A supplier of workshop equipment wants a three-axis CNC router, on its own stand and with its controls, for university labs and small workshops. Users cut panels and repeated small plates from aluminium, plastics and wood. They work standing, run jobs for hours among chips and dust, and service the machine themselves with hand tools. It is a middle-priced product: cost matters, but not more than dependable repeat work.

The machine comes ready to hold one standard blank, which has to lift out without removing any clamp. It plugs into a normal socket and takes step and direction signals from the user's computer. After an emergency stop or a mains failure, nothing may restart by itself, and the tool must not sink when power is off.

| Need | Target or limit |
|---|---|
| Volume | 50 a year |
| Travel | at least 600 x 600 mm level, 100 mm vertical |
| Work passing under the machine | at least 75 mm above the work holder |
| Standard blank (given) | 302 x 255 x 5 mm, corners R10 |
| Load on the work holder | 300 N |
| Cutting force | 50 N in any direction, giving at most 0.1 mm at the cutter |
| Extra mass on the tool | 1.5 kg besides the spindle |
| Speed | 80 mm/s level, 40 mm/s vertical |
| Full motor step | at most 0.05 mm |
| Tools | 6 mm shank, up to 24,000 rpm |
| Floor space, doors closed | 1,350 wide x 1,450 mm deep |
| Height of the work holder | 850 to 1,100 mm |
| Mass | at most 220 kg |
| Mains | 230 V, 10 A, C14 inlet; rated 1,200 W |
| Computer | 25-pin parallel port |

The designer's answer:

**What has to be carried**

The cutter sees 50 N in any direction. I estimate 34.5 kg for the gantry with carriage and slide, 11.5 kg for carriage and slide, and 5 kg for the slide with its spindle; 1.5 kg comes on top. At 1 m/s² the axes need:

| Axis | Need, before seal drag and the spin-up of screw and motor | Running thrust |
|---|---|---|
| Y | 50 + 36 = 86 N | 2 x 1,350 N |
| X | 50 + 13 = 63 N | 1,350 N |
| Z | 50 + 64 + 7 = 121 N | 1,350 N |

**1. The gantry moves and the work stands still.** A bed that carries 600 mm of work over 600 mm sweeps 1,200 of the allowed depth, and its drive also has to accelerate the 300 N load. A moving gantry keeps that load off the axes.

**2. Two Y screws, one on each side.** A single central screw must run under the bed, with a crosspiece below it. With two, the bed lies flat on the table. Each side has its own motor and home switch, so homing also squares the gantry.

**3. Ball screws, driven directly.** A belt pulley that moves 60 mm a turn gives 0.3 mm for each of 200 steps, so it needs a reducer. A 16 x 5 screw gives 5/200 = 0.025 mm without one.
- At 80 mm/s it turns 960 rpm. Taken as pinned at both ends, it whirls at π/2 x 5,120 m/s x 3.35 mm / (0.99 m)² = 27.5 Hz, or 1,650 rpm.
- It buckles at π² x 206,000 x 1,583 / 990² = 3.3 kN. The motor can push with 2.37 kN.
- The NEMA 23 stepper runs with 1.2 N m; at 1,130 N per N m that is 1,350 N. The surplus is deliberate: no encoder reports lost steps. The coupling takes 7 N m against 3 N m holding torque.
- A matched pair of 7001 bearings fixes the motor end. The long screws' tail bearing slides 2.5 mm each way, for heat and saw cuts.
- Peak thrust bends the Y motor plate most at its upper M8 hole: 2,370 x 66.75 / 1,465 mm³ = 108 MPa; 6061-T6 yields at about 240. The 86 N that Y needs makes 4 MPa, so fatigue doesn't govern.

**4. A bolted frame of 38.1 mm T-slot profile.** A welded base would need machining after welding. Sawn 6063 profile needs little more than end threads, dowel holes and rail threads, and its slots take stops, switches and guards. The side members stand 76.2 high on four cross members. Supported 16 mm round rails sit on their outer faces, with two adjustable blocks a side.

**5. Two beams with the X screw between them.** Each beam is 76.2 deep and 38.1 high. They lie 76.2 apart, which takes the 63.5 high nut bracket. The X rails are on the tool's side, 114.3 apart. Each 12.7 mm upright has a foot 177.8 long that reaches toward the tool, because carriage and spindle overhang there.

**6. Height under the carriage.** The carriage's lower edge is 89.5 above the fixture. The cutter goes from 2.8 below the fixture's top to 122 above it. At the bottom, the collet nut still clears the strap screws by 2.8.

**7. A short Z unit with its spindle hung low.** Two 16 mm shafts guide a block 89 high with a bushing at each end of each bore. The tool plate carries the clamp below this block. An 800 W spindle gives 0.32 N m at 24,000 rpm. For the mains' sake the inverter's torque limit is set to half of that, 0.16 N m; 50 N at the edge of a 6 mm cutter takes 0.15.

**8. A fixture for the blank.** A 25.4 plate carries six locating pins and four straps. Turned across, a strap clears the blank's corner by 2 mm. The plate is screwed to the two middle cross members, directly above steel bearers. With the gantry at its front stop, which lies outside the bearers, the front one takes 1.7 times the gantry's weight and half of the base's: 750 N, shared by the two side members, on average 112 from the bearer's ends. Fixture and load add at most 408 N at mid-span. That makes 375 x 112 + 408 x 1,087 / 4 = 153,000 N mm, or about 120 MPa without help from the plywood. The weakest section is at the right rivet-nut hole, 157 from mid-span: with the 408 N above it, 147,000 N mm / 960 mm³ = 153 MPa. S235 yields at 235.

**9. Controls under the table.** Beside the machine, the 740 wide cabinet would break the width limit. It hangs under the stand instead. The top is two 18 mm plywood sheets, about 32 kg; a 10 mm steel plate weighs 108 kg and would bring the machine to about 253 kg.

**10. Stopping and restarting.** The stop button drops a reset relay, which picks up only with the motor switch at OFF. After a stop or mains failure, the user must turn the switch OFF and ON. The switch also feeds the Z motor's brake, which the interface board opens 3 s after the contactor pulls in, when the motor holds. An isolating converter on the interface board feeds the computer's side.

**11. Cables that move.** A 24-link chain serves X at R56, and a 19-link chain serves Y at R83. X's moving end swings on a post, because it lies lower than the chain's curl. Links, entry plate and gland open, so a lead goes in with its plugs on. Acrylic guards stand between the bed and the Y screws.

**Making 50 a year**

No piece justifies a mould or die.
- Profiles: sawn, with end threads and dowel holes made in jigs and rail threads on the router. The beams are also milled to length, as they set the gantry's width.
- Bearing plates, uprights, carriage and slide: milled 6061, with related seats bored from one datum.
- Bars, nut spacers, brackets and straps: sawn from stock and drilled.
- Caps, tail housings, bearing spacers and motor spacers: turned.
- Cabinet and tray: 1.5 mm DC01, laser-cut and folded.
- Stand: S235 tube of 25.4 x 2, sawn and welded.
- Bought: motors, screws, rails, bushings, bearings, couplings, chains, spindle, switches and electrical units.

**Assembly and service**

1. Weld the stand and fit the plywood. Hang the filled cabinet from its roof corners, then fit the door.
2. Screw down the cross members; add the side members with rails and blocks.
3. Fit the motor plates with the near end bar, then the screws, tail plates, motors, switches, guards and far end bar. Add the fixture.
4. Bolt up beams, uprights and X screw on the bench. Lower this portal onto both rails, then slide in the nut spacers. The left side of the base is set to the gantry's width.
5. Add the carriage plate, Z unit, tool plate, spindle, chains, X motor and cables.

In service, the rail blocks are adjusted for play. The pressed-in Z bushings can't be.

**Check against the brief**

| Target | Verdict |
|---|---|
| Volume | The processes suit it; machine and assembly hours have to be worked out |
| Travel | Met: 692 x 660 between switches; 120 below the Z home switch |
| Work height | Met: 89.5 mm |
| Blank | Met: it lifts out with the straps turned |
| 300 N on the holder | Met: about 153 MPa in a bearer that yields at 235 |
| 0.1 mm at 50 N | Missed: estimated 0.17 in X and 0.11 in Y; 0.06 in Z, to be tested |
| Extra 1.5 kg | Met for drive thrust |
| Speed | Screws suit it; motors to be tested under load |
| Step | Met: 0.025 mm |
| Tools | Met by the spindle's rating: 24,000 rpm, and an ER11 collet takes up to 7 mm |
| Floor space | Met: about 1,220 x 1,280 mm |
| Holder height | Met: 963.5 mm |
| Mass | Met by estimate: 177.5 kg; to be weighed |
| Mains | Inlet and breaker fit. Rated outputs add up to 1,174 W, and supplies and inverter lose more than the 26 W left, so the inverter holds the spindle to 0.16 N m, or 402 W. I estimate efficiencies of 85 and 80% for the supplies, 90% for the inverter and 60% for the spindle: 350 / 0.85 + 24 / 0.8 + 402 / (0.9 x 0.6) = 1,186 W. Not shown, as that is 1% under the limit on guessed efficiencies: the makers' values and the motors' real draw must go into the sum before release, and the draw is to be measured |
| Computer | 25-pin socket provided; the interface circuit is to be tested |
| No restart | Provided by the relay circuit; to be tested |
| Tool stays up | Met by the Z motor's brake: it holds 1.5 N m against 64 N x 5 / 2π x 0.9 = 0.05 N m; to be tested |
| Cost | Not costed: pieces and hours must be priced before release, and the buyer must be asked for a target |
| Hours among chips and dust | Not shown: rail blocks have wipers, the screws' fixed bearings seals and the cabinet filters, but the long screws' open tail bearings must become sealed 6000-2RS, and the cabinet's heat and the life of screws and guides have to be worked out |
| Service with hand tools | Screws and nuts allow it; for the pressed-in Z bushings a hand puller or a spare slide block has to be settled |

Detent and seal drag aren't a safe hold above a hand that changes cutters, so the Z motor has a spring-applied brake, which adds 0.5 kg and 40 mm of height. The model that follows doesn't have the stiffer guides asked for below, and they hold up its release.

Give at the cutter is the main open miss, and comes from light, simple members. A finishing pass at 25 N halves it, to about 0.09 mm in X. Guide play adds to it: 0.01 mm over bushings 52 apart becomes 0.03 at the cutter, 160 below, and the X blocks add more. Stiffer Z and X guides with less play must bring X and Y within 0.1 mm, play included; their size has to be worked out, and they cost mass and perhaps X travel. The cabinet's sheet is another weak spot. With 60 N pressing down on the open door I estimate 136 MPa, and DC01 may yield from 140. That is too close for an estimate: the hinges need thicker sheet or backing plates, which aren't in the model yet, and then a test.

design.py (build123d, millimetres) builds the pieces and their assembly, and ends with product, the parts list, where each made piece names the folder of its shop programs. Its other words: bodies: what moves as one, the first standing still; joins: how the copies of a body hold; joints: a tree, each at 0 in the pose drawn; stops: copies that meet at the end of a range; loops: pins that close a linkage; couples: gears, screws, belts and cables; cables: drawn only; order: each copy with the way it comes from, and how far; show: about six seconds of the product at work; carries: the load of its use; yearly: how many are made in a year; spec: the ratings, loads, sizes and flows of such a product; drives: what moves each axis; tools: tool points with their payload. Part 1 of 4:

FILE: design.py
"""Moving-gantry CNC router with twin Y screws, on a welded stand with its control cabinet."""
import cmath
import math
from collections import defaultdict
from contextlib import contextmanager

from build123d import *


# ---------------------------------------------------------------- sizes

# Stock
MODULE = 38.1
PLATE = 12.7
BAR = 9.5
THICK_BAR = 19.05
THIN_BAR = 6.35
STRIP = 3.2
LEAD_IN = 0.4

# T-slot profile, 15 series
SLOT, SLOT_LIP, SLOT_ROOM, SLOT_WALL, SLOT_FLOOR, SLOT_DEPTH = 8.1, 4, 16, 8.5, 10, 11.5
FLUTES, FLUTE_W, FLUTE_DEPTH = (8, 13.5), 1.6, 0.4
VOID_W, VOID_H = 20, 16
END_THREAD = 22

# Metric screws; those without a locking nut or washer go in with thread locker
PITCH = {3: 0.5, 4: 0.7, 5: 0.8, 6: 1, 8: 1.25, 10: 1.5, 12: 1}
TAP_DRILL = {3: 2.5, 4: 3.3, 5: 4.2, 6: 5, 8: 6.8, 10: 8.5, 12: 11}
CLEAR = {3: 3.4, 4: 4.5, 5: 5.5, 6: 6.6, 8: 9, 12: 12.5}
COUNTERBORE = {5: (9.5, 5.4), 6: (11, 6.4)}
COUNTERSINK = 11.2

# Pins ISO 2338, pressed into one piece; as dowels they slip into the other
PIN_D, PIN_LENGTH, PIN_SEAT, PIN_DRILL, PIN_HOLE = 5, 16, 9, 4.8, 4.97
DOWEL_HOLE, DOWEL_DEPTH = 5.04, 8
MEMBER_DOWELS, Z_PLATE_DOWELS = 27, 91  # from dowel to dowel

# Stand
TABLE_Z = 900
STAND_X, STAND_W = 33, 1142
STAND_FRONT = -116
STAND_D = 1226
STAND_Y = STAND_FRONT + STAND_D / 2
RIM, RIM_OVERHANG = 25.4, 2
LEG, TUBE, TUBE_WALL, VENT = 25.4, 25.4, 2, 4
PLY, PLY_CORNER = 18, 16
PLY_W, PLY_D = STAND_W - 8, STAND_D - 8
FRAME_TOP = TABLE_Z - 2 * PLY - STRIP
LOW_FRAME_TOP, TRAY_NOTCH = 92, 28
LEG_BOTTOM, FOOT_PLATE, FOOT_PLATE_T = 50, 38, 10
FRAME_W, FRAME_D = STAND_W - 2 * RIM_OVERHANG, STAND_D - 2 * RIM_OVERHANG
LEG_LENGTH = FRAME_TOP - LEG_BOTTOM
END_RAIL, SIDE_RAIL, BEARER = FRAME_W - 2 * LEG, FRAME_D - 2 * LEG, FRAME_W - 2 * TUBE
BEARER_BOLTS, RIVET_NUT_ROOM = (-190, 190), 14
DROP_Y, DROP_LENGTH, DROP_W = 305, 70, 36  # the cables' way through the table

# Supported round rail SBR16 and its blocks
GUIDE_H, RAIL_AXIS, RAIL_FOOT, RAIL_LENGTH = 45, 25, 5, 990
RAIL_HOLES = (150, 30, 7, 2)
RAIL_THREAD = 8.2
GUIDE_PLAY = 0.01  # of a ball bushing, as pressed in over a g6 shaft or adjusted on its rail
BLOCK = 45
BLOCK_HOLES = (30, 32, 2, 2)

# Base
SIDE_X = 431.8
BASE_W = 2 * SIDE_X + MODULE
SPAN = BASE_W + 2 * GUIDE_H
BED_Z = TABLE_Z + MODULE
SIDE_Z = BED_Z + MODULE
SIDE_TOP = SIDE_Z + MODULE
LOW_SLOT_Z, HIGH_SLOT_Z = SIDE_Z - MODULE / 2, SIDE_Z + MODULE / 2
INNER_X = SIDE_X - MODULE / 2
MID_Y = PLATE + SPAN / 2
CROSS_YS = [MID_Y + y for y in (-483, -149, 149, 483)]
CROSS_LENGTH = BASE_W - 2  # clear of the rails' feet, so that the sides can be set to the gantry
BRACKET_W, BRACKET_ROOT, BRACKET_TIP = 33, 5, 4
SPARE_HOLE_X = 403
GUARD_LENGTH, GUARD_H, GUARD_T, GUARD_BOTTOM, GUARD_PITCH = 1013, 115, 5, 978, 228.6

# Screw drive, measured from the inner face of the motor-side plate toward the motor
SCREW_D, SCREW_LEAD = 16, 5
JOURNAL, STUB, TAIL = 12, 10, 10
BEARING_D, BEARING_W, TAIL_BEARING_D = 28, 8, 26  # 7001 and 6000
SEAT_DEPTH, SEAL_D, SEAL_W = 9.5, 22, 3
SPACER_LENGTH, SPACER_BORE, CLIP_PLAY = 5, 12.05, 0.1
SHOULDER = SEAT_DEPTH - 2 * BEARING_W - SPACER_LENGTH
THREAD_FROM, THREAD_TO, STUB_END = 13, 25, 41
CAP_D, CAP_T, CAP_CIRCLE, CAP_GAP, CAP_THREAD = 46, 10, 38, 0.4, 7.5  # the gap lets the cap bear on the outer rings
CAP_RECESS = 2 * BEARING_W - SEAT_DEPTH - CAP_GAP
PILOT_BORE, PILOT_D, PILOT_LENGTH = 30, 29.95, 3
TAIL_SEAT, TAIL_FLOAT = TAIL_BEARING_D + 0.03, 2.5  # the outer ring slides so far each way, for heat and saw cuts
NUT_D, NUT_BODY, NUT_FLANGE, NUT_CIRCLE = 28, 32, 10, 38  # SFU1605
COUPLING_D, COUPLING_FROM, COUPLING_LENGTH = 30, 26.5, 35
POST_AF, POST_LENGTH = 12.7, 57.15
POST_STUD, POST_THREAD, POST_RELIEF, POST_NECK = 10, 12, 1.5, 3.9  # M5 at both ends
MOTOR_FACE = PLATE + POST_LENGTH
MOTOR, MOTOR_LENGTH, MOTOR_FLANGE, MOTOR_CAP = 60, 100, 7, 11
BRAKE_D, BRAKE_H, BRAKE_DISC = 56, 40, (40, 8, 14)  # on top of the Z motor; its disc's diameter, underside and top
MOTOR_HOLES, MOTOR_PILOT, MOTOR_SHAFT = (47.14, 47.14, 2, 2), 38.1, 8  # NEMA 23
GROMMET_D, GROMMET_H, GROMMET_SEAT, MOTOR_LEAD = 10.5, 2, 8, 6
BUFFER_D, BUFFER_H, BUFFER_STUD, BUFFER_AT = 20, 10, 8, (9, 10.5)
STOP_LENGTH, STOP_W, STOP_H, STOP_BOLTS = 38, 31.75, 15.9, (20.5, 0, 2, 1)
SWITCH_H, SWITCH_LENGTH, SWITCH_GAP = 27, 55, 2
PLUG_D, PLUG_LENGTH, PLUG_THREAD, PLUG_NOSE = 9.5, 12, 6, 5.5  # M8 x 1 connector, IEC 61076-2-104
SWITCH_FOOT, SWITCH_BOLTS = 31.75, (24, 0, 2, 1)

# Y axis
Y_RANGE, Y_OVERRUN = (-80, 604), 12  # from buffer to buffer, and how far each lies past its switch
Y_SCREW_X, Y_SCREW_Z = 444.5, 1062
END_PLATE_W, END_PLATE_UP, END_PLATE_DOWN = 63.5, 34, 122
NUT_PLATE_Y, NUT_PLATE_H, NUT_EDGE, NUT_PLATE_BOLTS = 197, 76.2, 25.4, 50.8
NUT_PLATE_OUT = SPAN / 2 - THICK_BAR - Y_SCREW_X

# Gantry and X axis
BEAM_FRONT, BEAM_TOP, BEAM_H = 146, 1264, 152.4
BEAM_PITCH = BEAM_H - MODULE
X_SCREW_Y, X_SCREW_Z = BEAM_FRONT + MODULE, BEAM_TOP - BEAM_H / 2
BEAM_BACK = X_SCREW_Y + MODULE
UPRIGHT_W = 101.6
FOOT_LENGTH, FOOT_H, FOOT_RISE, FOOT_RADIUS = 177.8, 50.8, 76.2, 12
Y_BLOCK_YS = (BEAM_FRONT + 25, BEAM_FRONT + FOOT_LENGTH - 25)
FACE_LENGTH, FACE_PITCH = 780, 363
BEAM_COVER = 690
X_TRAVEL, CARRIAGE_X, X_SWITCH = 702, 11, 397  # from buffer to buffer, 5 past each switch
X_RANGE = (-X_TRAVEL / 2 - CARRIAGE_X, X_TRAVEL / 2 - CARRIAGE_X)
X_BRACKET_H, X_BRACKET_BOLTS = 63.5, 38.1

# Carriage and Z axis
CARRIAGE_Y = BEAM_BACK + GUIDE_H
CARRIAGE_W, CARRIAGE_H, CARRIAGE_BOTTOM = 101.6, 279.4, 1053
CARRIAGE_TOP = CARRIAGE_BOTTOM + CARRIAGE_H
X_BLOCKS = (56, BEAM_PITCH, 2, 2)
Z_PLATE_D, Z_PLATE_BOLTS = 50.8, 50.8
Z_SCREW_Y = CARRIAGE_Y + PLATE + Z_PLATE_D / 2
Z_THREAD_LENGTH = 190
SHAFT_D, SHAFT_PITCH, SHAFT_SEAT, SHAFT_LENGTH = 16, 66, 10, 273.5
BUSHING_D, BUSHING_LENGTH, BUSHING_SEAT = 28, 37, 27.97  # LM16UU, in a light press fit
RISER_T, RISER_PITCH, RISER_BOLTS = 15.9, 76.2, 34
RISER_H = POST_LENGTH - THIN_BAR
Z_MOTOR_PLATE = (-72, 32)
SLIDE_TOP, SLIDE_H, SLIDE_BACK, SLIDE_FRONT = 1263, 89, 24, 26.8
KEEPERS = [(-26, 16.5), (26, 16.5)]  # washers that overlap the bushings' ends
Z_BUFFERS, Z_BUFFER_D, Z_BUFFER_HS = [(-43, -16), (43, -16)], 16, (10, 30)  # under and on the slide block
Z_RANGE = (CARRIAGE_BOTTOM + PLATE + Z_BUFFER_HS[0] + SLIDE_H - SLIDE_TOP, CARRIAGE_TOP - PLATE - Z_BUFFER_HS[1] - SLIDE_TOP)
Z_SWITCH_Z, Z_SWITCH_LENGTH = 1285, 26
TOOL_PLATE_H, TOOL_PLATE_BOLTS = 138, (88, 64, 2, 2)
SPINDLE_D, SPINDLE_LENGTH, SPINDLE_Z, SPINDLE_NOSE, CUTTER_OUT = 65, 158, 1118, 37, 22
CLAMP_W, CLAMP_H, CLAMP_BACK, CLAMP_BOLTS = 88, 38.1, 40, (72, 20, 2, 2)
EAR_W, EAR_END, EAR_BOLT, SLIT = 30, 59, 50, 2
CLAMP_EARTH_AT = (38, -15)
CLAMP_Z = SLIDE_TOP - TOOL_PLATE_H
TOOL_PLATE_Y = Z_SCREW_Y + SLIDE_FRONT
TOOL_Y = TOOL_PLATE_Y + BAR + CLAMP_BACK
TIP_Z = SPINDLE_Z - SPINDLE_NOSE - CUTTER_OUT

# Cable chains
LINK, LINK_H, LINK_W, LINK_INSIDE, LINK_BAR = 42.8, 33, 36, 26, 3
PIVOT_D, PIVOT_HEAD, PIVOT_HEAD_T = 8, 17, 1.2
LINK_FRAME, LINK_HORN = 17.2, 9.5  # from the pivot
DOG_ANGLE, DOG_ROOT, DOG_PLAY = 30, 11, 0.3  # the stop between a link's cheeks, with its play in degrees
END_LENGTH, END_HOLES, END_OFFSET = 57, (39, 50), 10
X_CHAIN_Y, X_CHAIN_Z = BEAM_FRONT + MODULE / 2 - END_OFFSET, BEAM_TOP + LINK_H / 2
X_LINKS, X_CHAIN_START, X_CHAIN_TURN = 24, 441, 45  # R56
Y_CHAIN_X, SHELF_Z = 553, 1077
Y_LINKS, Y_CHAIN_START, Y_CHAIN_END, Y_CHAIN_TURN = 19, 440, 265, 30  # R83, and 12 of camber make up the shelf's height; the last pivot lies 20 past the shelf
SHELF_W, SHELF_LENGTH, SHELF_Y, SHELF_BOLTS = 76.2, 90, 200, 60
# The X chain's moving end lies lower than its curl, so its arm swings on a post and stays in line with the upper run.
ARM_W, ARM_H, ARM_FROM, ARM_LENGTH, ARM_PIVOT = 25.4, 19.05, 32, 72, (95, 9)  # along and under the chain from its last pivot
ARM_BACK = LINK_W / 2 + 0.5 + STRIP
TOW_X, TOW_Z, TOW_PIN, BUSH_D, BUSH_LENGTH, BUSH_FLANGE = CARRIAGE_X + 41.5, 1316, 6, 8, 5, 1
TOW_LENGTH = CARRIAGE_Y - X_CHAIN_Y - ARM_BACK - BUSH_FLANGE
BUNDLE_D, CLIP_T, CLIP_W, CLIP_REACH, CLIP_Z = 20, 1.5, 10, 18, 1306  # the clip that keeps the spindle's cables over the X switch
LOOM, LOOM_ROOT, LOOM_BORE, LOOM_PITCH, LOOM_TIE = 12, 11.2, 9, 3.5, 11.6  # the grooves are drawn half as deep

# Fixture
FIXTURE_X, FIXTURE_W, FIXTURE_D, FIXTURE_T, FIXTURE_BOLTS = 6, 443, 334, 25.4, 251
FIXTURE_TOP = BED_Z + FIXTURE_T
WORK_W, WORK_D, WORK_T, WORK_R, WORK_Y = 302, 255, 5, 10, -20
FIXTURE_PINS = [(x, WORK_Y - (WORK_D + PIN_D) / 2) for x in (-93, 27, 96)] + [((WORK_W + PIN_D) / 2, y) for y in (-95, -30, 85)]
STRAP_NOSE, STRAP_TAIL, STRAP_JACK, STRAP_W = 15, 32, 16, 12.7
STRAP_OUT = 3  # turned across, a strap clears the work's corner by 2
STRAPS = [(sx * (WORK_W / 2 + STRAP_OUT), WORK_Y + sy * (WORK_D / 2 + STRAP_OUT), sx, sy) for sx in (-1, 1) for sy in (-1, 1)]

# Cabinet; places in it are (right, up) from its middle
CABINET_X, CABINET_W, DOOR_Y = 148, 740, -100
CABINET_H, CABINET_D, DOOR_D, DOOR_GAP, LIP, SHEET = 500, 200, 30, 4, 22, 1.5
RIVET_NUT, RIVET_NUT_FLANGE, HANGER_SPACER = 9, 1.5, 20
BEARER_BOTTOM = FRAME_TOP + STRIP - TUBE
CABINET_TOP = BEARER_BOTTOM - RIVET_NUT_FLANGE - HANGER_SPACER
CABINET_Z = CABINET_TOP - CABINET_H / 2
CABINET_BACK = DOOR_Y + DOOR_D + DOOR_GAP + CABINET_D
END_LIP, DOOR_NOTCH, LIP_U = CABINET_H - 2 * LIP - 1, 2 * SHEET, (CABINET_W - LIP - SHEET) / 2
HANGER_INSET = 13  # it hangs by the corners of its roof
HANGERS = (HANGER_INSET, CABINET_D - HANGER_INSET)  # from its back
HANGER_BOLTS = [CABINET_X + s * (CABINET_W / 2 - HANGER_INSET) for s in (-1, 1)]
CLINCH_HOLE, DOOR_OPEN = 5.4, -164.5
SEAL_INSET, SEAL_STRIP, SEAL_WALL = 5, 10, 1.2
STOP_AT, SELECTOR_AT, CONTROL_HOLE = (-271, 154), (-186, 154), 30.5  # IEC 60947-5-1 size D30
KEYWAY_W, KEYWAY_TOP = 4.8, 17.75
LATCH_ATS, LATCH_HOLE, LATCH_FLATS = [(335, 122), (335, -122)], 19.3, 16.3
LATCH_ROOM = 36  # in the door's lip, for the socket on the latch's nut
HINGE_VS, HINGE_BOLTS, HINGE_REACH, KNUCKLE, LEAF = (-150, 150), 32, 12, 8, 3
FAN_V, OUTLET_V, FAN_HOLE, FAN_HOLES, FAN_T, GRILLE_T = -150, 70, 76, (71.5, 71.5, 2, 2), 25, 8  # 80 mm fan
GLAND_V, GLAND_HOLE = 160, 25.2  # M25
ENTRY_AT, INLET_AT, PORT_AT = (325, 90), (325, -80), (325, -170)
SHELL_EARTH_AT, DOOR_EARTH_AT, LUG_T = (325, -22), (-320, -200), 0.8
BASE_EARTH_AT, SHELF_EARTH_AT, TAB_Y, TAB_DROP, TAB_T = (20, -50), (-34, 68), 180, 25, 3
ENTRY_CUT, INLET_CUT = (24, 130, 148), (20, 28, 40)  # width, height, screws: plate, IEC C14
PORT_CUT = (11.4, 42.5, 47.04)  # DB25 mounted from inside, IEC 60807-3 size 3
PANEL_U, PANEL_W, PANEL_H, PANEL_T, PANEL_LIFT = -25, 620, 440, 4, 10
PANEL_HOLES = (590, 410, 2, 2)
SUPPLY_AT, SUPPLY_HOLES = (-255, 80), (50, 150, 2, 2)
DRIVER_ATS, DRIVER_HOLES = [(50 + 60 * k, 120) for k in range(4)], (0, 112, 1, 2)
INVERTER_AT, INVERTER_HOLES = (200, -100), (0, 152, 1, 2)
DIN_AT, DIN_HOLES = (-165, -130), (250, 0, 2, 1)
BREAKER_AT, CONTACTOR_AT, RELAY_AT, AUX_AT, EARTH_AT = [(DIN_AT[0] + u, DIN_AT[1]) for u in (-95, -45, -2, 38, 85)]
BOARD_AT, BOARD_W, BOARD_H, BOARD_T, BOARD_LIFT, BOARD_HOLE = (-90, 130), 150, 130, 1.6, 10, 3.2
BOARD_HOLES = (70, 120, 3, 2)
BOARD_PLUGS = {"power": (-57, -58), "port": (30, 53), "stop": (-42, -58), "spindle": (-67, 30), "brake": (-67, 0),
               **{f"driver {k}": (67, 46 - 17 * k) for k in range(4)},
               **{f"switch {k}": (x, -58) for k, x in enumerate((-27, -12, 12, 27, 42, 57))}}

X, Y, Z = Vector(1, 0, 0), Vector(0, 1, 0), Vector(0, 0, 1)
SIDES = (-1, 1)
ON_BASE = (Align.CENTER, Align.CENTER, Align.MIN)
CUT = Mode.SUBTRACT


# ---------------------------------------------------------------- features

def at(x=0, y=0, z=0, up=Z, along=None):
    """A place whose z axis is up and whose x axis is along."""
    return Plane((x, y, z), x_dir=along or (Y if abs(up.X) > 0.9 else X), z_dir=up).location


def grid(dx, dy, nx, ny):
    return [((i - (nx - 1) / 2) * dx, (j - (ny - 1) / 2) * dy) for i in range(nx) for j in range(ny)]


def four_on(circle):
    return grid(circle / math.sqrt(2), circle / math.sqrt(2), 2, 2)


def about(centres, pattern):
    return [(u + x, v + y) for u, v in centres for x, y in pattern]


def level(z, points, up=Z):
    return [at(x, y, z, up) for x, y in points]


def slab(x0, x1, y0, y1, z0, z1, mode=Mode.ADD):
    with Locations(((x0 + x1) / 2, (y0 + y1) / 2, (z0 + z1) / 2)):
        Box(abs(x1 - x0), abs(y1 - y0), abs(z1 - z0), mode=mode)


def pad(w, h, z0, z1, mode=Mode.ADD):
    slab(-w / 2, w / 2, -h / 2, h / 2, z0, z1, mode)


def rod(d, z0, z1, mode=Mode.ADD, points=((0, 0),)):
    with Locations(*level(z0, points)):
        Cylinder(d / 2, z1 - z0, align=ON_BASE, mode=mode)


def hexagon(flats, z0, z1, mode=Mode.ADD):
    with BuildSketch(Plane.XY.offset(z0)) as section:
        RegularPolygon(flats / 2, 6, major_radius=False)
    extrude(section.sketch, z1 - z0, mode=mode)


def turned(*profile):
    """Revolves (radius, z) points about z."""
    with BuildSketch(Plane.XZ) as section:
        Polygon(*profile, align=None)
    revolve(section.sketch, Axis.Z)


def drilled(d, places, depth=None):
    with Locations(*places):
        Hole(d / 2, depth)


def tapped(m, places, depth=None):
    """A thread at its major diameter; a blind one is drilled two pitches deeper."""
    drilled(m, places, depth)
    if depth:
        drilled(TAP_DRILL[m], places, depth + 2 * PITCH[m])


def counterbored(m, places):
    with Locations(*places):
        CounterBoreHole(CLEAR[m] / 2, COUNTERBORE[m][0] / 2, COUNTERBORE[m][1])


def bored(d, places, depth=None):
    """A seat with a lead-in chamfer."""
    drilled(d, places, depth)
    with Locations(*[place * Pos(0, 0, -LEAD_IN) for place in places]):
        Cone(d / 2, d / 2 + LEAD_IN, LEAD_IN, align=ON_BASE, mode=CUT)


def pin_seats(places, d=PIN_HOLE, depth=PIN_SEAT, past=2):
    """Blind holes, drilled so far past the reamer."""
    drilled(d, places, depth)
    drilled(PIN_DRILL, places, depth + past)


def dowel_holes(places):
    pin_seats(places, DOWEL_HOLE, DOWEL_DEPTH)


def bent_section(plane, thickness, *middle):
    """The section of a sheet that is bent at an inside radius of one thickness."""
    with BuildSketch(plane) as section:
        with BuildLine():
            FilletPolyline(*middle, radius=1.5 * thickness)
        trace(line_width=thickness)
    return section.sketch


def angle_bar(w, h, wall, length):
    """Angle along x, with its heel on the axis and its legs along y and z."""
    slab(-length / 2, length / 2, 0, w, 0, wall)
    slab(-length / 2, length / 2, 0, wall, 0, h)


def square_tube(size, length):
    with BuildSketch(Plane.YZ) as section:
        RectangleRounded(size, size, 1.5 * TUBE_WALL)
        RectangleRounded(size - 2 * TUBE_WALL, size - 2 * TUBE_WALL, TUBE_WALL / 2, mode=CUT)
    extrude(section.sketch, length / 2, both=True)


def t_slot_outline(cells):
    """The outline of a profile one module high and cells wide, with its slots and flutes."""
    half = [(SLOT_FLOOR / 2, SLOT_DEPTH), (SLOT_ROOM / 2, SLOT_WALL), (SLOT_ROOM / 2, SLOT_LIP), (SLOT / 2, SLOT_LIP), (SLOT / 2, 0)]
    for flute in FLUTES:
        half += [(flute - FLUTE_W / 2, 0), (flute, FLUTE_DEPTH), (flute + FLUTE_W / 2, 0)]
    cell = [(-u, depth) for u, depth in reversed(half)] + half
    outline = []
    for (c, s), along, across in (((1, 0), cells, 1), ((0, 1), 1, cells), ((-1, 0), cells, 1), ((0, -1), 1, cells)):
        face = [(-along * MODULE / 2, 0)] + about(grid(MODULE, 0, along, 1), cell)
        outline += [(c * u - s * (depth - across * MODULE / 2), s * u + c * (depth - across * MODULE / 2)) for u, depth in face]
    return outline


VOID = [(VOID_W / 2, -4), (VOID_W / 2, 4), (7, VOID_H / 2), (-7, VOID_H / 2), (-VOID_W / 2, 4), (-VOID_W / 2, -4), (-7, -VOID_H / 2), (7, -VOID_H / 2)]


def t_slot_bar(cells, length):
    with BuildSketch(Plane.YZ) as section:
        Polygon(*t_slot_outline(cells), align=None)
        with GridLocations(MODULE, 0, cells, 1):
            Circle(TAP_DRILL[8] / 2, mode=CUT)
        if cells == 2:
            Polygon(*VOID, align=None, mode=CUT)
    extrude(section.sketch, length / 2, both=True)


def chain_headings(links, turn, ahead, rise, anchor=(0, 0)):
    """The heading of each link, and of the end bracket, of a chain that lies flat, curls by turn at each pivot and runs straight back.
    The anchor, a point of the bracket, comes to lie so far ahead of the first pivot and so high over it."""
    def headings(start, total):
        return [min(max((k + 1 - start) * turn, 0), total) for k in range(links + 1)]

    def reach(start, total):
        *ways, last = (cmath.rect(1, math.radians(heading)) for heading in headings(start, total))
        return LINK * sum(ways) + complex(*anchor) * last

    def halve(low, high, short):
        for _ in range(30):
            middle = (low + high) / 2
            low, high = (middle, high) if short(middle) else (low, middle)
        return low

    def total_for(start):
        return halve(150, 270, lambda total: reach(start, total).imag > rise)

    start = halve(0, links - 165 / turn, lambda s: reach(s, total_for(s)).real < ahead)
    return headings(start, total_for(start))


def chain_places(first, headings):
    """A place at each pivot, turned as the link or end bracket that starts there."""
    places, pivot = [], Vector()
    for heading in headings:
        places.append(first * Pos(pivot) * Rot(0, 0, heading))
        pivot += (X * LINK).rotate(Axis.Z, heading)
    return places


def x_chain(travel=0):
    return chain_headings(X_LINKS, X_CHAIN_TURN, X_CHAIN_START - TOW_X - travel, TOW_Z - X_CHAIN_Z, ARM_PIVOT)


def y_chain(travel=0):
    return chain_headings(Y_LINKS, Y_CHAIN_TURN, Y_CHAIN_END - Y_CHAIN_START + travel, SHELF_Z - TABLE_Z)[:-1]


X_CHAIN = chain_places(at(X_CHAIN_START, X_CHAIN_Y, X_CHAIN_Z, Y, -X), x_chain())
Y_CHAIN = chain_places(at(Y_CHAIN_X, Y_CHAIN_START, TABLE_Z + LINK_H / 2, X, Y), y_chain()) + [at(Y_CHAIN_X, Y_CHAIN_END, SHELF_Z + LINK_H / 2, X, -Y)]


# ---------------------------------------------------------------- stand

def make_leg():
    with BuildPart() as leg:
        square_tube(LEG, LEG_LENGTH)
        drilled(VENT, [at(0, 0, LEG / 2)], 2 * TUBE_WALL)
    return leg.part


def make_stand_rail(length):
    with BuildPart() as rail:
        square_tube(TUBE, length)
        drilled(VENT, [at(0, 0, TUBE / 2)], 2 * TUBE_WALL)
    return rail.part


def make_end_rail():
    return make_stand_rail(END_RAIL)


def make_side_rail():
    return make_stand_rail(SIDE_RAIL)


def make_bearer():
    with BuildPart() as bearer:
        square_tube(TUBE, BEARER)
        drilled(RIVET_NUT, [at(x - STAND_X, 0, TUBE / 2) for x in BEARER_BOLTS], 2 * TUBE_WALL)
    return bearer.part


def make_hanger():
    with BuildPart() as hanger:
        square_tube(TUBE, BEARER)
        drilled(RIVET_NUT, [at(x - STAND_X, 0, -TUBE / 2) for x in HANGER_BOLTS], 2 * TUBE_WALL)
    return hanger.part


def channel(plane, width, height, length):
    """Sheet on z = 0 with two sides folded up."""
    u = (width - SHEET) / 2
    extrude(bent_section(plane, SHEET, (-u, height), (-u, SHEET / 2), (u, SHEET / 2), (u, height)), length / 2, both=True)


def make_bottom_tray():
    with BuildPart() as tray:
        channel(Plane.XZ, FRAME_W, RIM, FRAME_D - 2 * TRAY_NOTCH)
        channel(Plane.YZ, FRAME_D, RIM, FRAME_W - 2 * TRAY_NOTCH)
    return tray.part


def make_rim(length):
    with BuildPart() as rim:
        angle_bar(RIM, RIM, STRIP, length)
        with BuildSketch():
            Polygon((-length / 2, 0), (length / 2, 0), (length / 2 - RIM, RIM), (RIM - length / 2, RIM), align=None)
        extrude(amount=RIM, mode=Mode.INTERSECT)
    return rim.part


def make_end_rim():
    return make_rim(STAND_W)


def make_side_rim():
    return make_rim(STAND_D)


def make_foot_plate():
    with BuildPart() as plate:
        with BuildSketch():
            RectangleRounded(FOOT_PLATE, FOOT_PLATE, 4)
        extrude(amount=FOOT_PLATE_T)
        tapped(10, [at(z=FOOT_PLATE_T)])
    return plate.part


def make_earth_tab():
    with BuildPart() as tab:
        slab(-TAB_DROP, 20, -12, 12, 0, TAB_T)
        fillet(tab.edges().filter_by(Axis.Z).group_by(Axis.X)[-1], 5)
        Hole(CLEAR[4] / 2)
    return tab.part


def make_table_sheet():
    with BuildPart() as sheet:
        with BuildSketch() as outline:
            Rectangle(PLY_W, PLY_D)
            chamfer(outline.vertices(), PLY_CORNER)
            with Locations((Y_CHAIN_X - STAND_X, DROP_Y - STAND_Y)):
                RectangleRounded(DROP_W, DROP_LENGTH, 8, mode=CUT)
        extrude(amount=PLY)
        drilled(RIVET_NUT_ROOM, [at(x - STAND_X, y - STAND_Y, PLY) for x in BEARER_BOLTS for y in CROSS_YS[1:3]])
        drilled(CLEAR[5], [at(Y_CHAIN_X + END_OFFSET - STAND_X, Y_CHAIN_START - y - STAND_Y, PLY) for y in END_HOLES])
    return sheet.part


# ---------------------------------------------------------------- base

def make_cross_member():
    with BuildPart() as member:
        t_slot_bar(1, CROSS_LENGTH)
        with Locations(*[at(x, 0, MODULE / 2) for x in BEARER_BOLTS]):  # the hold-down screws bear on the slot's floor
            CounterBoreHole(CLEAR[6] / 2, COUNTERBORE[6][0] / 2, SLOT_DEPTH)
    return member.part


MEMBER_PINS = [at(end * SPAN / 2, 0, side * MEMBER_DOWELS / 2, X * end) for end in SIDES for side in SIDES]


def make_rail_member(rail):
    """A double profile with tapped and dowelled ends, and the threads for a round rail at that place."""
    with BuildPart() as member:
        t_slot_bar(2, SPAN)
        drilled(8, [at(end * SPAN / 2, side * MODULE / 2, 0, X * end) for end in SIDES for side in SIDES], END_THREAD)
        pin_seats(MEMBER_PINS, past=0.5)
        with Locations(*[place * at(z=-PIN_SEAT - 0.5, up=-Z) for place in MEMBER_PINS]):
            Cone(PIN_DRILL / 2, 0, 0.3 * PIN_DRILL, align=ON_BASE, mode=CUT)
        places = [rail * place for place in level(0, grid(*RAIL_HOLES))]
        drilled(5, places, RAIL_THREAD)
        drilled(TAP_DRILL[5], places, RAIL_THREAD + 1.3)
    return member.part


def make_side_member():
    return make_rail_member(at(0, -MODULE / 2, MODULE / 2))


def make_beam_member():
    return make_rail_member(at(0, MODULE, 0, Y))


def make_corner_bracket():
    with BuildPart() as bracket:
        angle_bar(MODULE, MODULE, THIN_BAR, BRACKET_W)
        for y, z, radius in ((THIN_BAR, THIN_BAR, BRACKET_ROOT), (MODULE, THIN_BAR, BRACKET_TIP), (THIN_BAR, MODULE, BRACKET_TIP)):
            fillet(bracket.edges().sort_by_distance((0, y, z))[0], radius)
        drilled(CLEAR[8], [at(0, MODULE / 2, 0), at(0, 0, MODULE / 2, Y)])
    return bracket.part


def make_end_bar():
    with BuildPart() as bar:
        Box(BASE_W, 2 * MODULE, BAR, align=ON_BASE)
        drilled(CLEAR[8], level(BAR, grid(2 * SIDE_X, MODULE, 2, 2) + grid(2 * SPARE_HOLE_X, MODULE, 2, 2)))
    return bar.part


def bearing_seat():
    """The seat of the bearing pair and its seal, open toward z = 0."""
    bored(BEARING_D, [at(up=-Z)], SEAT_DEPTH)
    drilled(SEAL_D, [at()])


def fixed_seat():
    """With the threads for the cap and the motor's spacers."""
    bearing_seat()
    tapped(4, level(0, four_on(CAP_CIRCLE), -Z), CAP_THREAD)
    tapped(5, level(0, grid(*MOTOR_HOLES)))


def tail_seat():
    bored(PILOT_BORE, [at(z=PLATE)])
    tapped(4, level(PLATE, four_on(CAP_CIRCLE)), CAP_THREAD)


def make_end_plate(side, seat, earthed=False):
    with BuildPart() as plate:
        slab(-END_PLATE_W / 2, END_PLATE_W / 2, -END_PLATE_DOWN, END_PLATE_UP, 0, PLATE)
        drilled(CLEAR[8], [at(side * (SIDE_X - Y_SCREW_X), z - Y_SCREW_Z) for z in (LOW_SLOT_Z, HIGH_SLOT_Z)])
        seat()
        dowels = about([(side * (SIDE_X - Y_SCREW_X), SIDE_Z - Y_SCREW_Z)], grid(MEMBER_DOWELS, 0, 2, 1))
        dowel_holes(level(0, dowels, -Z) if seat is fixed_seat else level(PLATE, dowels))
        if earthed:
            tapped(4, level(0, [BASE_EARTH_AT], -Z), CAP_THREAD)
    return plate.part


def make_left_motor_plate():
    return make_end_plate(-1, fixed_seat)


def make_right_motor_plate():
    return make_end_plate(1, fixed_seat, earthed=True)


def make_left_tail_plate():
    return make_end_plate(-1, tail_seat)


def make_right_tail_plate():
    return make_end_plate(1, tail_seat)


def make_chip_guard():
    with BuildPart() as guard:
        slab(-GUARD_LENGTH / 2, GUARD_LENGTH / 2, GUARD_BOTTOM - HIGH_SLOT_Z, GUARD_BOTTOM + GUARD_H - HIGH_SLOT_Z, 0, GUARD_T)
        drilled(CLEAR[6], level(GUARD_T, grid(GUARD_PITCH, 0, 5, 1)))  # wide, so that the acrylic can grow
    return guard.part


def make_stop_block():
    with BuildPart() as block:
        Box(STOP_LENGTH, STOP_W, STOP_H, align=ON_BASE)
        drilled(CLEAR[8], level(STOP_H, grid(*STOP_BOLTS)))
        tapped(5, [at(end * STOP_LENGTH / 2, *BUFFER_AT, X * end) for end in SIDES], BUFFER_STUD + 2)
    return block.part


SWITCH_SCREWS = about([(0, MODULE / 2)], grid(*SWITCH_BOLTS))


def make_switch_bracket():
    with BuildPart() as bracket:
        angle_bar(SWITCH_FOOT, MODULE, STRIP, MODULE)
        drilled(CLEAR[5], level(0, SWITCH_SCREWS))
        drilled(CLEAR[12], [at(0, 0, SWITCH_H, Y)])
    return bracket.part


# ---------------------------------------------------------------- screw drives

def make_bearing_cap(hole=CLEAR[4]):
    r, seat, seal, c = CAP_D / 2, BEARING_D / 2, SEAL_D / 2, LEAD_IN
    with BuildPart() as cap:
        turned((seal, 0), (r - 1, 0), (r, 1), (r, CAP_T - c), (r - c, CAP_T), (seat + c, CAP_T), (seat, CAP_T - c),
               (seat, CAP_T - CAP_RECESS), (seal + c, CAP_T - CAP_RECESS), (seal, CAP_T - CAP_RECESS - c))
        drilled(hole, level(CAP_T, four_on(CAP_CIRCLE)))
    return cap.part


def make_z_bearing_cap():
    return make_bearing_cap(4)  # tapped M4, for screws from above


def make_tail_housing():
    r, seat, pilot, top, c = CAP_D / 2, TAIL_SEAT / 2, PILOT_D / 2, CAP_T + PILOT_LENGTH, LEAD_IN
    with BuildPart() as housing:
        turned((seat, c), (seat + c, 0), (r - 1, 0), (r, 1), (r, CAP_T), (pilot, CAP_T), (pilot, top - c), (pilot - c, top), (seat, top))
        drilled(CLEAR[4], level(CAP_T, four_on(CAP_CIRCLE)))
    return housing.part


def make_bearing_spacer():
    with BuildPart() as spacer:
        Cylinder(SCREW_D / 2, SPACER_LENGTH, align=ON_BASE)
        chamfer(spacer.edges().filter_by(GeomType.CIRCLE), LEAD_IN)
        Hole(SPACER_BORE / 2)
    return spacer.part


def make_post(length):
    """A hexagon with a stud below z = 0 and a thread in its top."""
    r, neck = 5 / 2, POST_NECK / 2
    with BuildPart() as post:
        hexagon(POST_AF, 0, length)
        turned((0, -POST_STUD), (neck, -POST_STUD), (r, r - neck - POST_STUD), (r, -POST_RELIEF), (neck, -POST_RELIEF), (neck, 0), (0, 0))
        tapped(5, [at(z=length)], POST_THREAD)
    return post.part


def make_motor_spacer():
    return make_post(POST_LENGTH)


def make_nut_carrier(reach, height, thickness, bolts):
    with BuildPart() as carrier:
        slab(-NUT_EDGE, reach, -height / 2, height / 2, 0, thickness)
        bored(NUT_D, [at(z=thickness)])
        tapped(5, level(thickness, four_on(NUT_CIRCLE)))
        tapped(6, [at(reach, side * bolts / 2, thickness / 2, X) for side in SIDES], 17)
    return carrier.part


def make_y_nut_plate():
    return make_nut_carrier(NUT_PLATE_OUT, NUT_PLATE_H, PLATE, NUT_PLATE_BOLTS)


def make_x_nut_bracket():
    return make_nut_carrier(CARRIAGE_Y - X_SCREW_Y, X_BRACKET_H, THICK_BAR, X_BRACKET_BOLTS)


def make_nut_spacer():
    with BuildPart() as spacer:
        Box(NUT_PLATE_H, THICK_BAR, THICK_BAR, align=ON_BASE)
        drilled(CLEAR[6], level(THICK_BAR, grid(NUT_PLATE_BOLTS, 0, 2, 1)))
    return spacer.part


# ---------------------------------------------------------------- gantry

BEAM_BOLTS = about([(X_SCREW_Y, X_SCREW_Z)], grid(MODULE, BEAM_PITCH, 2, 2))
Y_BLOCK_BOLTS = about([(y, LOW_SLOT_Z) for y in Y_BLOCK_YS], grid(*BLOCK_HOLES))
Y_NUT_BOLTS = about([(NUT_PLATE_Y + PLATE / 2, Y_SCREW_Z)], grid(0, NUT_PLATE_BOLTS, 1, 2))
SHELF_HOLES = about([(SHELF_Y, SHELF_Z - MODULE / 2)], grid(SHELF_BOLTS, 0, 2, 1))


def make_upright(side):
    """About the X screw; x runs along the base and y upward."""
    def own(points):
        return about([(-X_SCREW_Y, -X_SCREW_Z)], points)

    sole, instep, back, toe = LOW_SLOT_Z - FOOT_H / 2, LOW_SLOT_Z + FOOT_H / 2, BEAM_FRONT + UPRIGHT_W, BEAM_FRONT + FOOT_LENGTH
    corners = own([(BEAM_FRONT, sole), (toe, sole), (toe, instep), (back, instep + FOOT_RISE), (back, BEAM_TOP), (BEAM_FRONT, BEAM_TOP)])
    outside = PLATE if side > 0 else 0
    with BuildPart() as upright:
        with BuildSketch() as outline:
            Polygon(*corners, align=None)
            fillet([outline.vertices().sort_by_distance((*corner, 0))[0] for corner in corners[2:4]], FOOT_RADIUS)
        extrude(amount=PLATE)
        drilled(CLEAR[8], level(0, own(BEAM_BOLTS)))
        dowel_holes(level(PLATE - outside, about(grid(0, BEAM_PITCH, 1, 2), grid(0, MEMBER_DOWELS, 1, 2)), Z * -side))
        counterbored(5, level(outside, own(Y_BLOCK_BOLTS), Z * side))
        counterbored(6, level(outside, own(Y_NUT_BOLTS), Z * side))
        if side > 0:
            fixed_seat()
            drilled(CLEAR[5], level(0, own(SHELF_HOLES)))
        else:
            tail_seat()
    return upright.part


def make_left_upright():
    return make_upright(-1)


def make_right_upright():
    return make_upright(1)


def make_face_plate():
    with BuildPart() as plate:
        Box(FACE_LENGTH, BEAM_H, STRIP, align=ON_BASE)
        drilled(CLEAR[5], level(STRIP, grid(FACE_PITCH, BEAM_PITCH, 3, 2)))
    return plate.part


def make_chain_shelf():
    with BuildPart() as shelf:
        angle_bar(SHELF_W, MODULE, STRIP, SHELF_LENGTH)
        drilled(CLEAR[5], [at(side * SHELF_BOLTS / 2, 0, MODULE / 2, Y) for side in SIDES])
        drilled(CLEAR[5], [at(Y_CHAIN_END - y - SHELF_Y, Y_CHAIN_X + END_OFFSET - SPAN / 2 - PLATE) for y in END_HOLES])
        drilled(CLEAR[4], level(0, [SHELF_EARTH_AT]))
    return shelf.part


# ---------------------------------------------------------------- carriage and slide

Z_PLATE_ATS = about([(0, CARRIAGE_BOTTOM + CARRIAGE_H / 2 - X_SCREW_Z)], grid(0, CARRIAGE_H - PLATE, 1, 2))
Z_PLATE_SCREWS = about(Z_PLATE_ATS, grid(Z_PLATE_BOLTS, 0, 2, 1))
Z_PLATE_PINS = [at(side * Z_PLATE_DOWELS / 2, -Z_PLATE_D / 2, PLATE / 2, -Y) for side in SIDES]
SLIDE_PINS = [at(side * TOOL_PLATE_BOLTS[0] / 2, SLIDE_FRONT, SLIDE_H / 2, Y) for side in SIDES]
CLAMP_PINS = [at(side * CLAMP_BOLTS[0] / 2, -CLAMP_BACK, CLAMP_H / 2, -Y) for side in SIDES]


def make_carriage_plate():
    """Seen from the tool's side, level with the X screw."""
    with BuildPart() as plate:
        slab(-CARRIAGE_W / 2, CARRIAGE_W / 2, CARRIAGE_BOTTOM - X_SCREW_Z, CARRIAGE_TOP - X_SCREW_Z, 0, PLATE)
        drilled(CLEAR[6], level(PLATE, Z_PLATE_SCREWS))
        counterbored(5, level(PLATE, about(grid(*X_BLOCKS), grid(*BLOCK_HOLES))))
        counterbored(6, level(PLATE, grid(0, X_BRACKET_BOLTS, 1, 2)))
        dowel_holes(level(PLATE, about(Z_PLATE_ATS, grid(Z_PLATE_DOWELS, 0, 2, 1))))
        tapped(5, [at(CARRIAGE_X - TOW_X, TOW_Z - X_SCREW_Z)])
        tapped(12, [at(0, Z_SWITCH_Z - X_SCREW_Z)])
        tapped(4, [at(-CARRIAGE_W / 2, CLIP_Z - X_SCREW_Z, PLATE / 2, -X)], CAP_THREAD)
    return plate.part


def make_z_end_plate(top):
    with BuildPart() as plate:
        Box(CARRIAGE_W, Z_PLATE_D, PLATE, align=ON_BASE)
        shafts = grid(SHAFT_PITCH, 0, 2, 1)
        bored(SHAFT_D, level(0, shafts, -Z) if top else level(PLATE, shafts), SHAFT_SEAT)
        tapped(6, [at(side * Z_PLATE_BOLTS / 2, -Z_PLATE_D / 2, PLATE / 2, -Y) for side in SIDES], 14)
        pin_seats(Z_PLATE_PINS)
        drilled(6, [at(side * CARRIAGE_W / 2, 0, PLATE / 2, X * side) for side in SIDES], (CARRIAGE_W - SHAFT_PITCH) / 2)  # M6 for the shafts' set screws
        if top:
            bearing_seat()
            drilled(CLEAR[4], level(PLATE, four_on(CAP_CIRCLE)))
            tapped(5, level(PLATE, grid(RISER_PITCH, RISER_BOLTS, 2, 2)))
    return plate.part


def make_z_top_plate():
    return make_z_end_plate(True)


def make_z_bottom_plate():
    return make_z_end_plate(False)


def make_riser():
    with BuildPart() as riser:
        Box(Z_PLATE_D, RISER_T, RISER_H, align=ON_BASE)
        drilled(CLEAR[5], level(RISER_H, grid(RISER_BOLTS, 0, 2, 1)))
    return riser.part


SPARE_END = (-48, -52)
SPARE_END_HOLES = about([SPARE_END], [(x, END_OFFSET) for x in END_HOLES])


def make_z_motor_plate():
    with BuildPart() as plate:
        slab(-CARRIAGE_W / 2, CARRIAGE_W / 2, *Z_MOTOR_PLATE, 0, THIN_BAR)
        bored(MOTOR_PILOT, [at(z=THIN_BAR)])
        drilled(CLEAR[5], level(THIN_BAR, grid(*MOTOR_HOLES) + grid(RISER_PITCH, RISER_BOLTS, 2, 2) + SPARE_END_HOLES))
    return plate.part


def make_chain_arm():
    middle = ARM_FROM + ARM_LENGTH / 2
    with BuildPart() as arm:
        angle_bar(ARM_W, ARM_H, STRIP, ARM_LENGTH)
        drilled(CLEAR[5], [at(middle - x, ARM_BACK - END_OFFSET) for x in END_HOLES])
        drilled(BUSH_D, [at(middle - ARM_PIVOT[0], 0, STRIP + LINK_H / 2 - ARM_PIVOT[1], Y)])
    return arm.part


def make_chain_post():
    return make_post(TOW_LENGTH)

def make_slide_block():
    with BuildPart() as block:
        slab(-CARRIAGE_W / 2, CARRIAGE_W / 2, -SLIDE_BACK, SLIDE_FRONT, 0, SLIDE_H)
        bored(NUT_D, [at(z=SLIDE_H)])
        shafts = grid(SHAFT_PITCH, 0, 2, 1)
        bored(BUSHING_SEAT, level(SLIDE_H, shafts))
        bored(BUSHING_SEAT, level(0, shafts, -Z))
        pin_seats(SLIDE_PINS)
        tapped(5, level(SLIDE_H, four_on(NUT_CIRCLE)), 12)
        tapped(4, level(SLIDE_H, KEEPERS) + level(0, KEEPERS, -Z), 9)
        tapped(5, level(SLIDE_H, Z_BUFFERS) + level(0, Z_BUFFERS, -Z), BUFFER_STUD + 2)
        tapped(6, [at(x, SLIDE_FRONT, SLIDE_H / 2 + z, Y) for x, z in grid(*TOOL_PLATE_BOLTS)], 12)
    return block.part


def make_tool_plate():
    with BuildPart() as plate:
        slab(-CARRIAGE_W / 2, CARRIAGE_W / 2, 0, TOOL_PLATE_H, 0, BAR)
        drilled(CLEAR[6], level(BAR, about([(0, TOOL_PLATE_H - SLIDE_H / 2)], grid(*TOOL_PLATE_BOLTS))))
        counterbored(6, level(0, about([(0, CLAMP_H / 2)], grid(*CLAMP_BOLTS)), -Z))
        drilled(DOWEL_HOLE, [at(pin.position.X, y) for y, pins in ((CLAMP_H / 2, CLAMP_PINS), (TOOL_PLATE_H - SLIDE_H / 2, SLIDE_PINS)) for pin in pins])
    return plate.part


EAR_ZS = [CLAMP_H / 2 + side * CLAMP_BOLTS[1] / 2 for side in SIDES]


def make_spindle_clamp(slit=True):
    half = [(CLAMP_W / 2, -CLAMP_BACK), (CLAMP_W / 2, 18), (EAR_W / 2, 39), (EAR_W / 2, EAR_END)]
    with BuildPart() as clamp:
        with BuildSketch() as outline:
            Polygon(*half, *[(-x, y) for x, y in reversed(half)], align=None)
            fillet(outline.vertices().filter_by_position(Axis.Y, 0, EAR_BOLT), 9)
        extrude(amount=CLAMP_H)
        bored(SPINDLE_D, [at(z=CLAMP_H)])
        if slit:
            slab(-SLIT / 2, SLIT / 2, 0, EAR_END, 0, CLAMP_H, CUT)
        tapped(6, [at(x, -CLAMP_BACK, CLAMP_H / 2 + z, -Y) for x, z in grid(*CLAMP_BOLTS)], 12)
        pin_seats(CLAMP_PINS)
        tapped(4, [at(*CLAMP_EARTH_AT, CLAMP_H)], CAP_THREAD)
        ears = [at(EAR_W / 2, EAR_BOLT, z, X) for z in EAR_ZS]
        tapped(6, ears)
        drilled(CLEAR[6], ears, EAR_W / 2)
    return clamp.part


# ---------------------------------------------------------------- fixture

FIXTURE_SCREWS = grid(FIXTURE_BOLTS, CROSS_YS[2] - CROSS_YS[1], 2, 2)


def make_fixture_plate():
    with BuildPart() as plate:
        Box(FIXTURE_W, FIXTURE_D, FIXTURE_T, align=ON_BASE)
        with Locations(*level(FIXTURE_T, FIXTURE_SCREWS)):
            CounterSinkHole(CLEAR[5] / 2, COUNTERSINK / 2, counter_sink_angle=90)
        pin_seats(level(FIXTURE_T, FIXTURE_PINS))
        tapped(5, [at(x, y, FIXTURE_T) for x, y, _, _ in STRAPS], 12)
    return plate.part


def make_strap():
    with BuildPart() as strap:
        slab(-STRAP_NOSE, STRAP_TAIL, -STRAP_W / 2, STRAP_W / 2, 0, THIN_BAR)
        drilled(CLEAR[5], [at()])
        tapped(4, [at(STRAP_JACK)])
    return strap.part


def make_workpiece():
    with BuildPart() as work:
        with BuildSketch():
            RectangleRounded(WORK_W, WORK_D, WORK_R)
        extrude(amount=WORK_T)
    return work.part


# ---------------------------------------------------------------- cabinet

BACK_FITTINGS = ((ENTRY_AT, ENTRY_CUT), (INLET_AT, INLET_CUT), (PORT_AT, PORT_CUT))
HINGE_HOLES = [v + side * HINGE_BOLTS / 2 for v in HINGE_VS for side in SIDES]
HINGE_DEPTH = CABINET_D + DOOR_GAP / 2


def make_cabinet_shell():
    """Back, roof and floor with their lips; z runs from the back toward the door."""
    v, back, front = (CABINET_H - SHEET) / 2, SHEET / 2, CABINET_D - SHEET / 2
    with BuildPart() as shell:
        middle = [(LIP - CABINET_H / 2, front), (-v, front), (-v, back), (v, back), (v, front), (CABINET_H / 2 - LIP, front)]
        extrude(bent_section(Plane.YZ, SHEET, *middle), CABINET_W / 2 - SHEET, both=True)
        with BuildSketch():
            for centre, (w, h, screws) in BACK_FITTINGS:
                with Locations(centre):
                    Rectangle(w, h)
                    with GridLocations(0, screws, 1, 2):
                        Circle(CLEAR[3] / 2)
            with Locations(PORT_AT):
                Rectangle(CLEAR[3], PORT_CUT[2])
        extrude(amount=SHEET, mode=CUT)
        drilled(CLEAR[6], level(0, about([(PANEL_U, 0)], grid(*PANEL_HOLES))), SHEET)
        drilled(CLEAR[4], level(0, [SHELL_EARTH_AT]), SHEET)
        drilled(CLEAR[6], [at(x - CABINET_X, CABINET_H / 2, z, Y) for x in HANGER_BOLTS for z in HANGERS], SHEET)
    return shell.part


def make_cabinet_end(side):
    """x runs from the back toward the door, z inward."""
    with BuildPart() as end:
        slab(0, CABINET_D - 2 * SHEET, -CABINET_H / 2, CABINET_H / 2, 0, SHEET)
        fillet(end.edges().filter_by(Axis.Z).group_by(Axis.X)[0], 2 * SHEET)
        middle = [(0, SHEET / 2), (CABINET_D - SHEET / 2, SHEET / 2), (CABINET_D - SHEET / 2, LIP)]
        extrude(bent_section(Plane.XZ, SHEET, *middle), END_LIP / 2, both=True)
        vent = [(CABINET_D / 2, OUTLET_V if side > 0 else -FAN_V)]
        drilled(FAN_HOLE, level(0, vent))
        drilled(CLEAR[4], level(0, about(vent, grid(*FAN_HOLES))))
        if side > 0:
            drilled(GLAND_HOLE, [at(CABINET_D / 2, GLAND_V)])
        else:
            drilled(CLINCH_HOLE, [at(HINGE_DEPTH - HINGE_REACH, v) for v in HINGE_HOLES])
    return end.part


def make_cabinet_left_end():
    return make_cabinet_end(-1)


def make_cabinet_right_end():
    return make_cabinet_end(1)


def make_door():
    """A tray with its face on z = 0 and lips along top and bottom; y runs downward."""
    v, back = (CABINET_H - SHEET) / 2, DOOR_D - SHEET / 2
    with BuildPart() as door:
        middle = [(LIP - CABINET_H / 2, back), (-v, back), (-v, SHEET / 2), (v, SHEET / 2), (v, back), (CABINET_H / 2 - LIP, back)]
        extrude(bent_section(Plane.YZ, SHEET, *middle), CABINET_W / 2 - DOOR_NOTCH, both=True)
        channel(Plane.XZ, CABINET_W, DOOR_D, CABINET_H - 2 * DOOR_NOTCH)
        with BuildSketch():
            with Locations(*[(u, -up) for u, up in LATCH_ATS]):
                Circle(LATCH_HOLE / 2)
                with GridLocations(0, LATCH_FLATS + 4, 1, 2):
                    Rectangle(LATCH_HOLE, 4, mode=CUT)
            with Locations(*[(u, -up) for u, up in (STOP_AT, SELECTOR_AT)]):
                Circle(CONTROL_HOLE / 2)
                Rectangle(KEYWAY_W, KEYWAY_TOP, align=(Align.CENTER, Align.MAX))
        extrude(amount=SHEET, mode=CUT)
        drilled(CLEAR[4], [at(DOOR_EARTH_AT[0], -DOOR_EARTH_AT[1])])
        drilled(CLEAR[4], [at(-CABINET_W / 2, up, DOOR_D + DOOR_GAP / 2 - HINGE_REACH, X) for up in HINGE_HOLES], SHEET)
    return door.part


def make_door_lip():
    with BuildPart() as lip:
        Box(LIP - SHEET, END_LIP, SHEET, align=ON_BASE)
        drilled(LATCH_ROOM, [at(u - LIP_U, v) for u, v in LATCH_ATS])
    return lip.part


PANEL_THREADS = about(DRIVER_ATS, grid(*DRIVER_HOLES)) + about([INVERTER_AT], grid(*INVERTER_HOLES))


def make_mounting_panel():
    with BuildPart() as panel:
        with BuildSketch():
            with Locations((PANEL_U, 0)):
                RectangleRounded(PANEL_W, PANEL_H, 5)
        extrude(amount=PANEL_T)
        drilled(CLEAR[6], level(0, about([(PANEL_U, 0)], grid(*PANEL_HOLES))))
        drilled(CLEAR[4], level(0, about([SUPPLY_AT], grid(*SUPPLY_HOLES))))
        tapped(4, level(0, PANEL_THREADS + about([DIN_AT], grid(*DIN_HOLES))))
        tapped(3, level(0, about([BOARD_AT], grid(*BOARD_HOLES))))
    return panel.part


def make_interface_board():
    with BuildPart() as board:
        Box(BOARD_W, BOARD_H, BOARD_T, align=ON_BASE)
        drilled(BOARD_HOLE, level(0, grid(*BOARD_HOLES)))
    return board.part


# ---------------------------------------------------------------- bought: fasteners

CAP_HEAD = {4: (7, 3), 5: (8.5, 4), 6: (10, 5)}  # head, key
BUTTON_HEAD = {3: (5.7, 1.65, 2), 4: (7.6, 2.2, 2.5), 5: (9.5, 2.75, 3), 6: (10.5, 3.3, 4), 8: (14, 4.4, 5)}  # head, height, key
HEX_NUT = {3: (5.5, 2.4), 4: (7, 3.2), 5: (8, 4.7), 6: (10, 5.2), 10: (16, 8.4), 12: (18, 6), 19: (24, 5), 25: (30, 5)}  # flats, height
LOCKING_NUT = {4: 5, 5: 6.2}  # height
WASHER = {4: (4.3, 12, 1), 5: (5.3, 10, 1), 6: (6.4, 12, 1.6), 12: (12.2, 21, 1)}


def make_cap_screw(m, length):
    head, key = CAP_HEAD[m]
    with BuildPart() as screw:
        turned((0, -length), (0.4 * m, -length), (m / 2, 0.1 * m - length), (m / 2, 0), (head / 2, 0), (head / 2, 0.9 * m), (0.45 * head, m), (0, m))
        hexagon(key, 0.45 * m, m, CUT)
    return screw.part


def make_button_screw(m, length):
    head, height, key = BUTTON_HEAD[m]
    with BuildPart() as screw:
        with BuildSketch(Plane.XZ):
            with BuildLine():
                Polyline((0.62 * key, height), (0, height), (0, -length), (0.4 * m, -length), (m / 2, 0.1 * m - length), (m / 2, 0), (head / 2, 0), (head / 2, 0.15 * height))
                RadiusArc((0.62 * key, height), (head / 2, 0.15 * height), 0.6 * head)
            make_face()
        revolve(axis=Axis.Z)
        hexagon(key, 0.4 * height, height, CUT)
    return screw.part


def make_countersunk_screw(length):
    with BuildPart() as screw:
        turned((0, -length), (2, -length), (2.5, 0.5 - length), (2.5, -3.1), (COUNTERSINK / 2, 0), (0, 0))
        hexagon(3, -2.2, 0, CUT)
    return screw.part


def make_set_screw(m, length):
    with BuildPart() as screw:
        turned((0, -length), (0.4 * m, -length), (m / 2, 0.1 * m - length), (m / 2, 0), (0, 0))
        hexagon(m / 2, -m, 0, CUT)
    return screw.part


SHOULDER_LENGTH, SHOULDER_THREAD = BUSH_LENGTH + 0.1, 9.5


def make_shoulder_screw():
    """Its shoulder stands on z = 0."""
    with BuildPart() as screw:
        rod(5, -SHOULDER_THREAD, 0)
        rod(TOW_PIN - 0.04, 0, SHOULDER_LENGTH)
        rod(10, SHOULDER_LENGTH, SHOULDER_LENGTH + 4.5)
        hexagon(3, SHOULDER_LENGTH + 2, SHOULDER_LENGTH + 4.5, CUT)
    return screw.part


def make_flanged_bush():
    with BuildPart() as bush:
        rod(12, 0, BUSH_FLANGE)
        rod(BUSH_D + 0.05, 0, BUSH_LENGTH)
        Hole(TOW_PIN / 2)
    return bush.part


def make_nut(m):
    with BuildPart() as nut:
        hexagon(HEX_NUT[m][0], 0, HEX_NUT[m][1])
        Hole(m / 2)
    return nut.part


def make_locking_nut(m):
    with BuildPart() as nut:
        add(make_nut(m))
        rod(0.93 * HEX_NUT[m][0], 0, LOCKING_NUT[m])
        Hole(m / 2)
    return nut.part


def make_ring(bore, outside, width):
    with BuildPart() as ring:
        rod(outside, 0, width)
        Hole(bore / 2)
    return ring.part


def make_pin(d, length):
    with BuildPart() as pin:
        rod(d, 0, length)
        chamfer(pin.edges().filter_by(GeomType.CIRCLE), 0.5)
    return pin.part


def make_e_clip():
    with BuildPart() as clip:
        with BuildSketch():
            Circle(7)
            Circle(3.5, mode=CUT)
            Polygon((0, -2.9), (2, -2.9), (7, -3.2), (7, 3.2), (2, 2.9), (0, 2.9), align=None, mode=CUT)
        extrude(amount=0.9)
    return clip.part


def t_nut_body(ball_x):
    """z = 0 is the profile's face, x runs along the slot. A sprung ball bears on the slot's floor and keeps the nut where it is put."""
    pad(20, SLOT_ROOM - 1, -SLOT_WALL, -SLOT_LIP)
    pad(20, SLOT - 0.3, -SLOT_LIP, -0.5)
    with Locations(at(ball_x, 0, -SLOT_WALL, -Z)):
        Cone(2.2, 0.8, SLOT_DEPTH - SLOT_WALL, align=ON_BASE)  # ball and sleeve as one


def make_t_nut(m):
    with BuildPart() as nut:
        t_nut_body(7)
        Hole(m / 2)
    return nut.part


def make_double_t_nut():
    with BuildPart() as nut:
        t_nut_body(0)
        tapped(5, [at(x - sum(END_HOLES) / 2) for x in END_HOLES])
    return nut.part


def make_clinch_nut():
    with BuildPart() as nut:
        rod(CLINCH_HOLE, -0.9, 0)
        rod(7.9, 0, 2)
        Hole(2)
    return nut.part


def make_rivet_nut():
    with BuildPart() as nut:
        rod(RIVET_NUT, -13, 0)
        rod(13, 0, RIVET_NUT_FLANGE)
        Hole(3)
    return nut.part
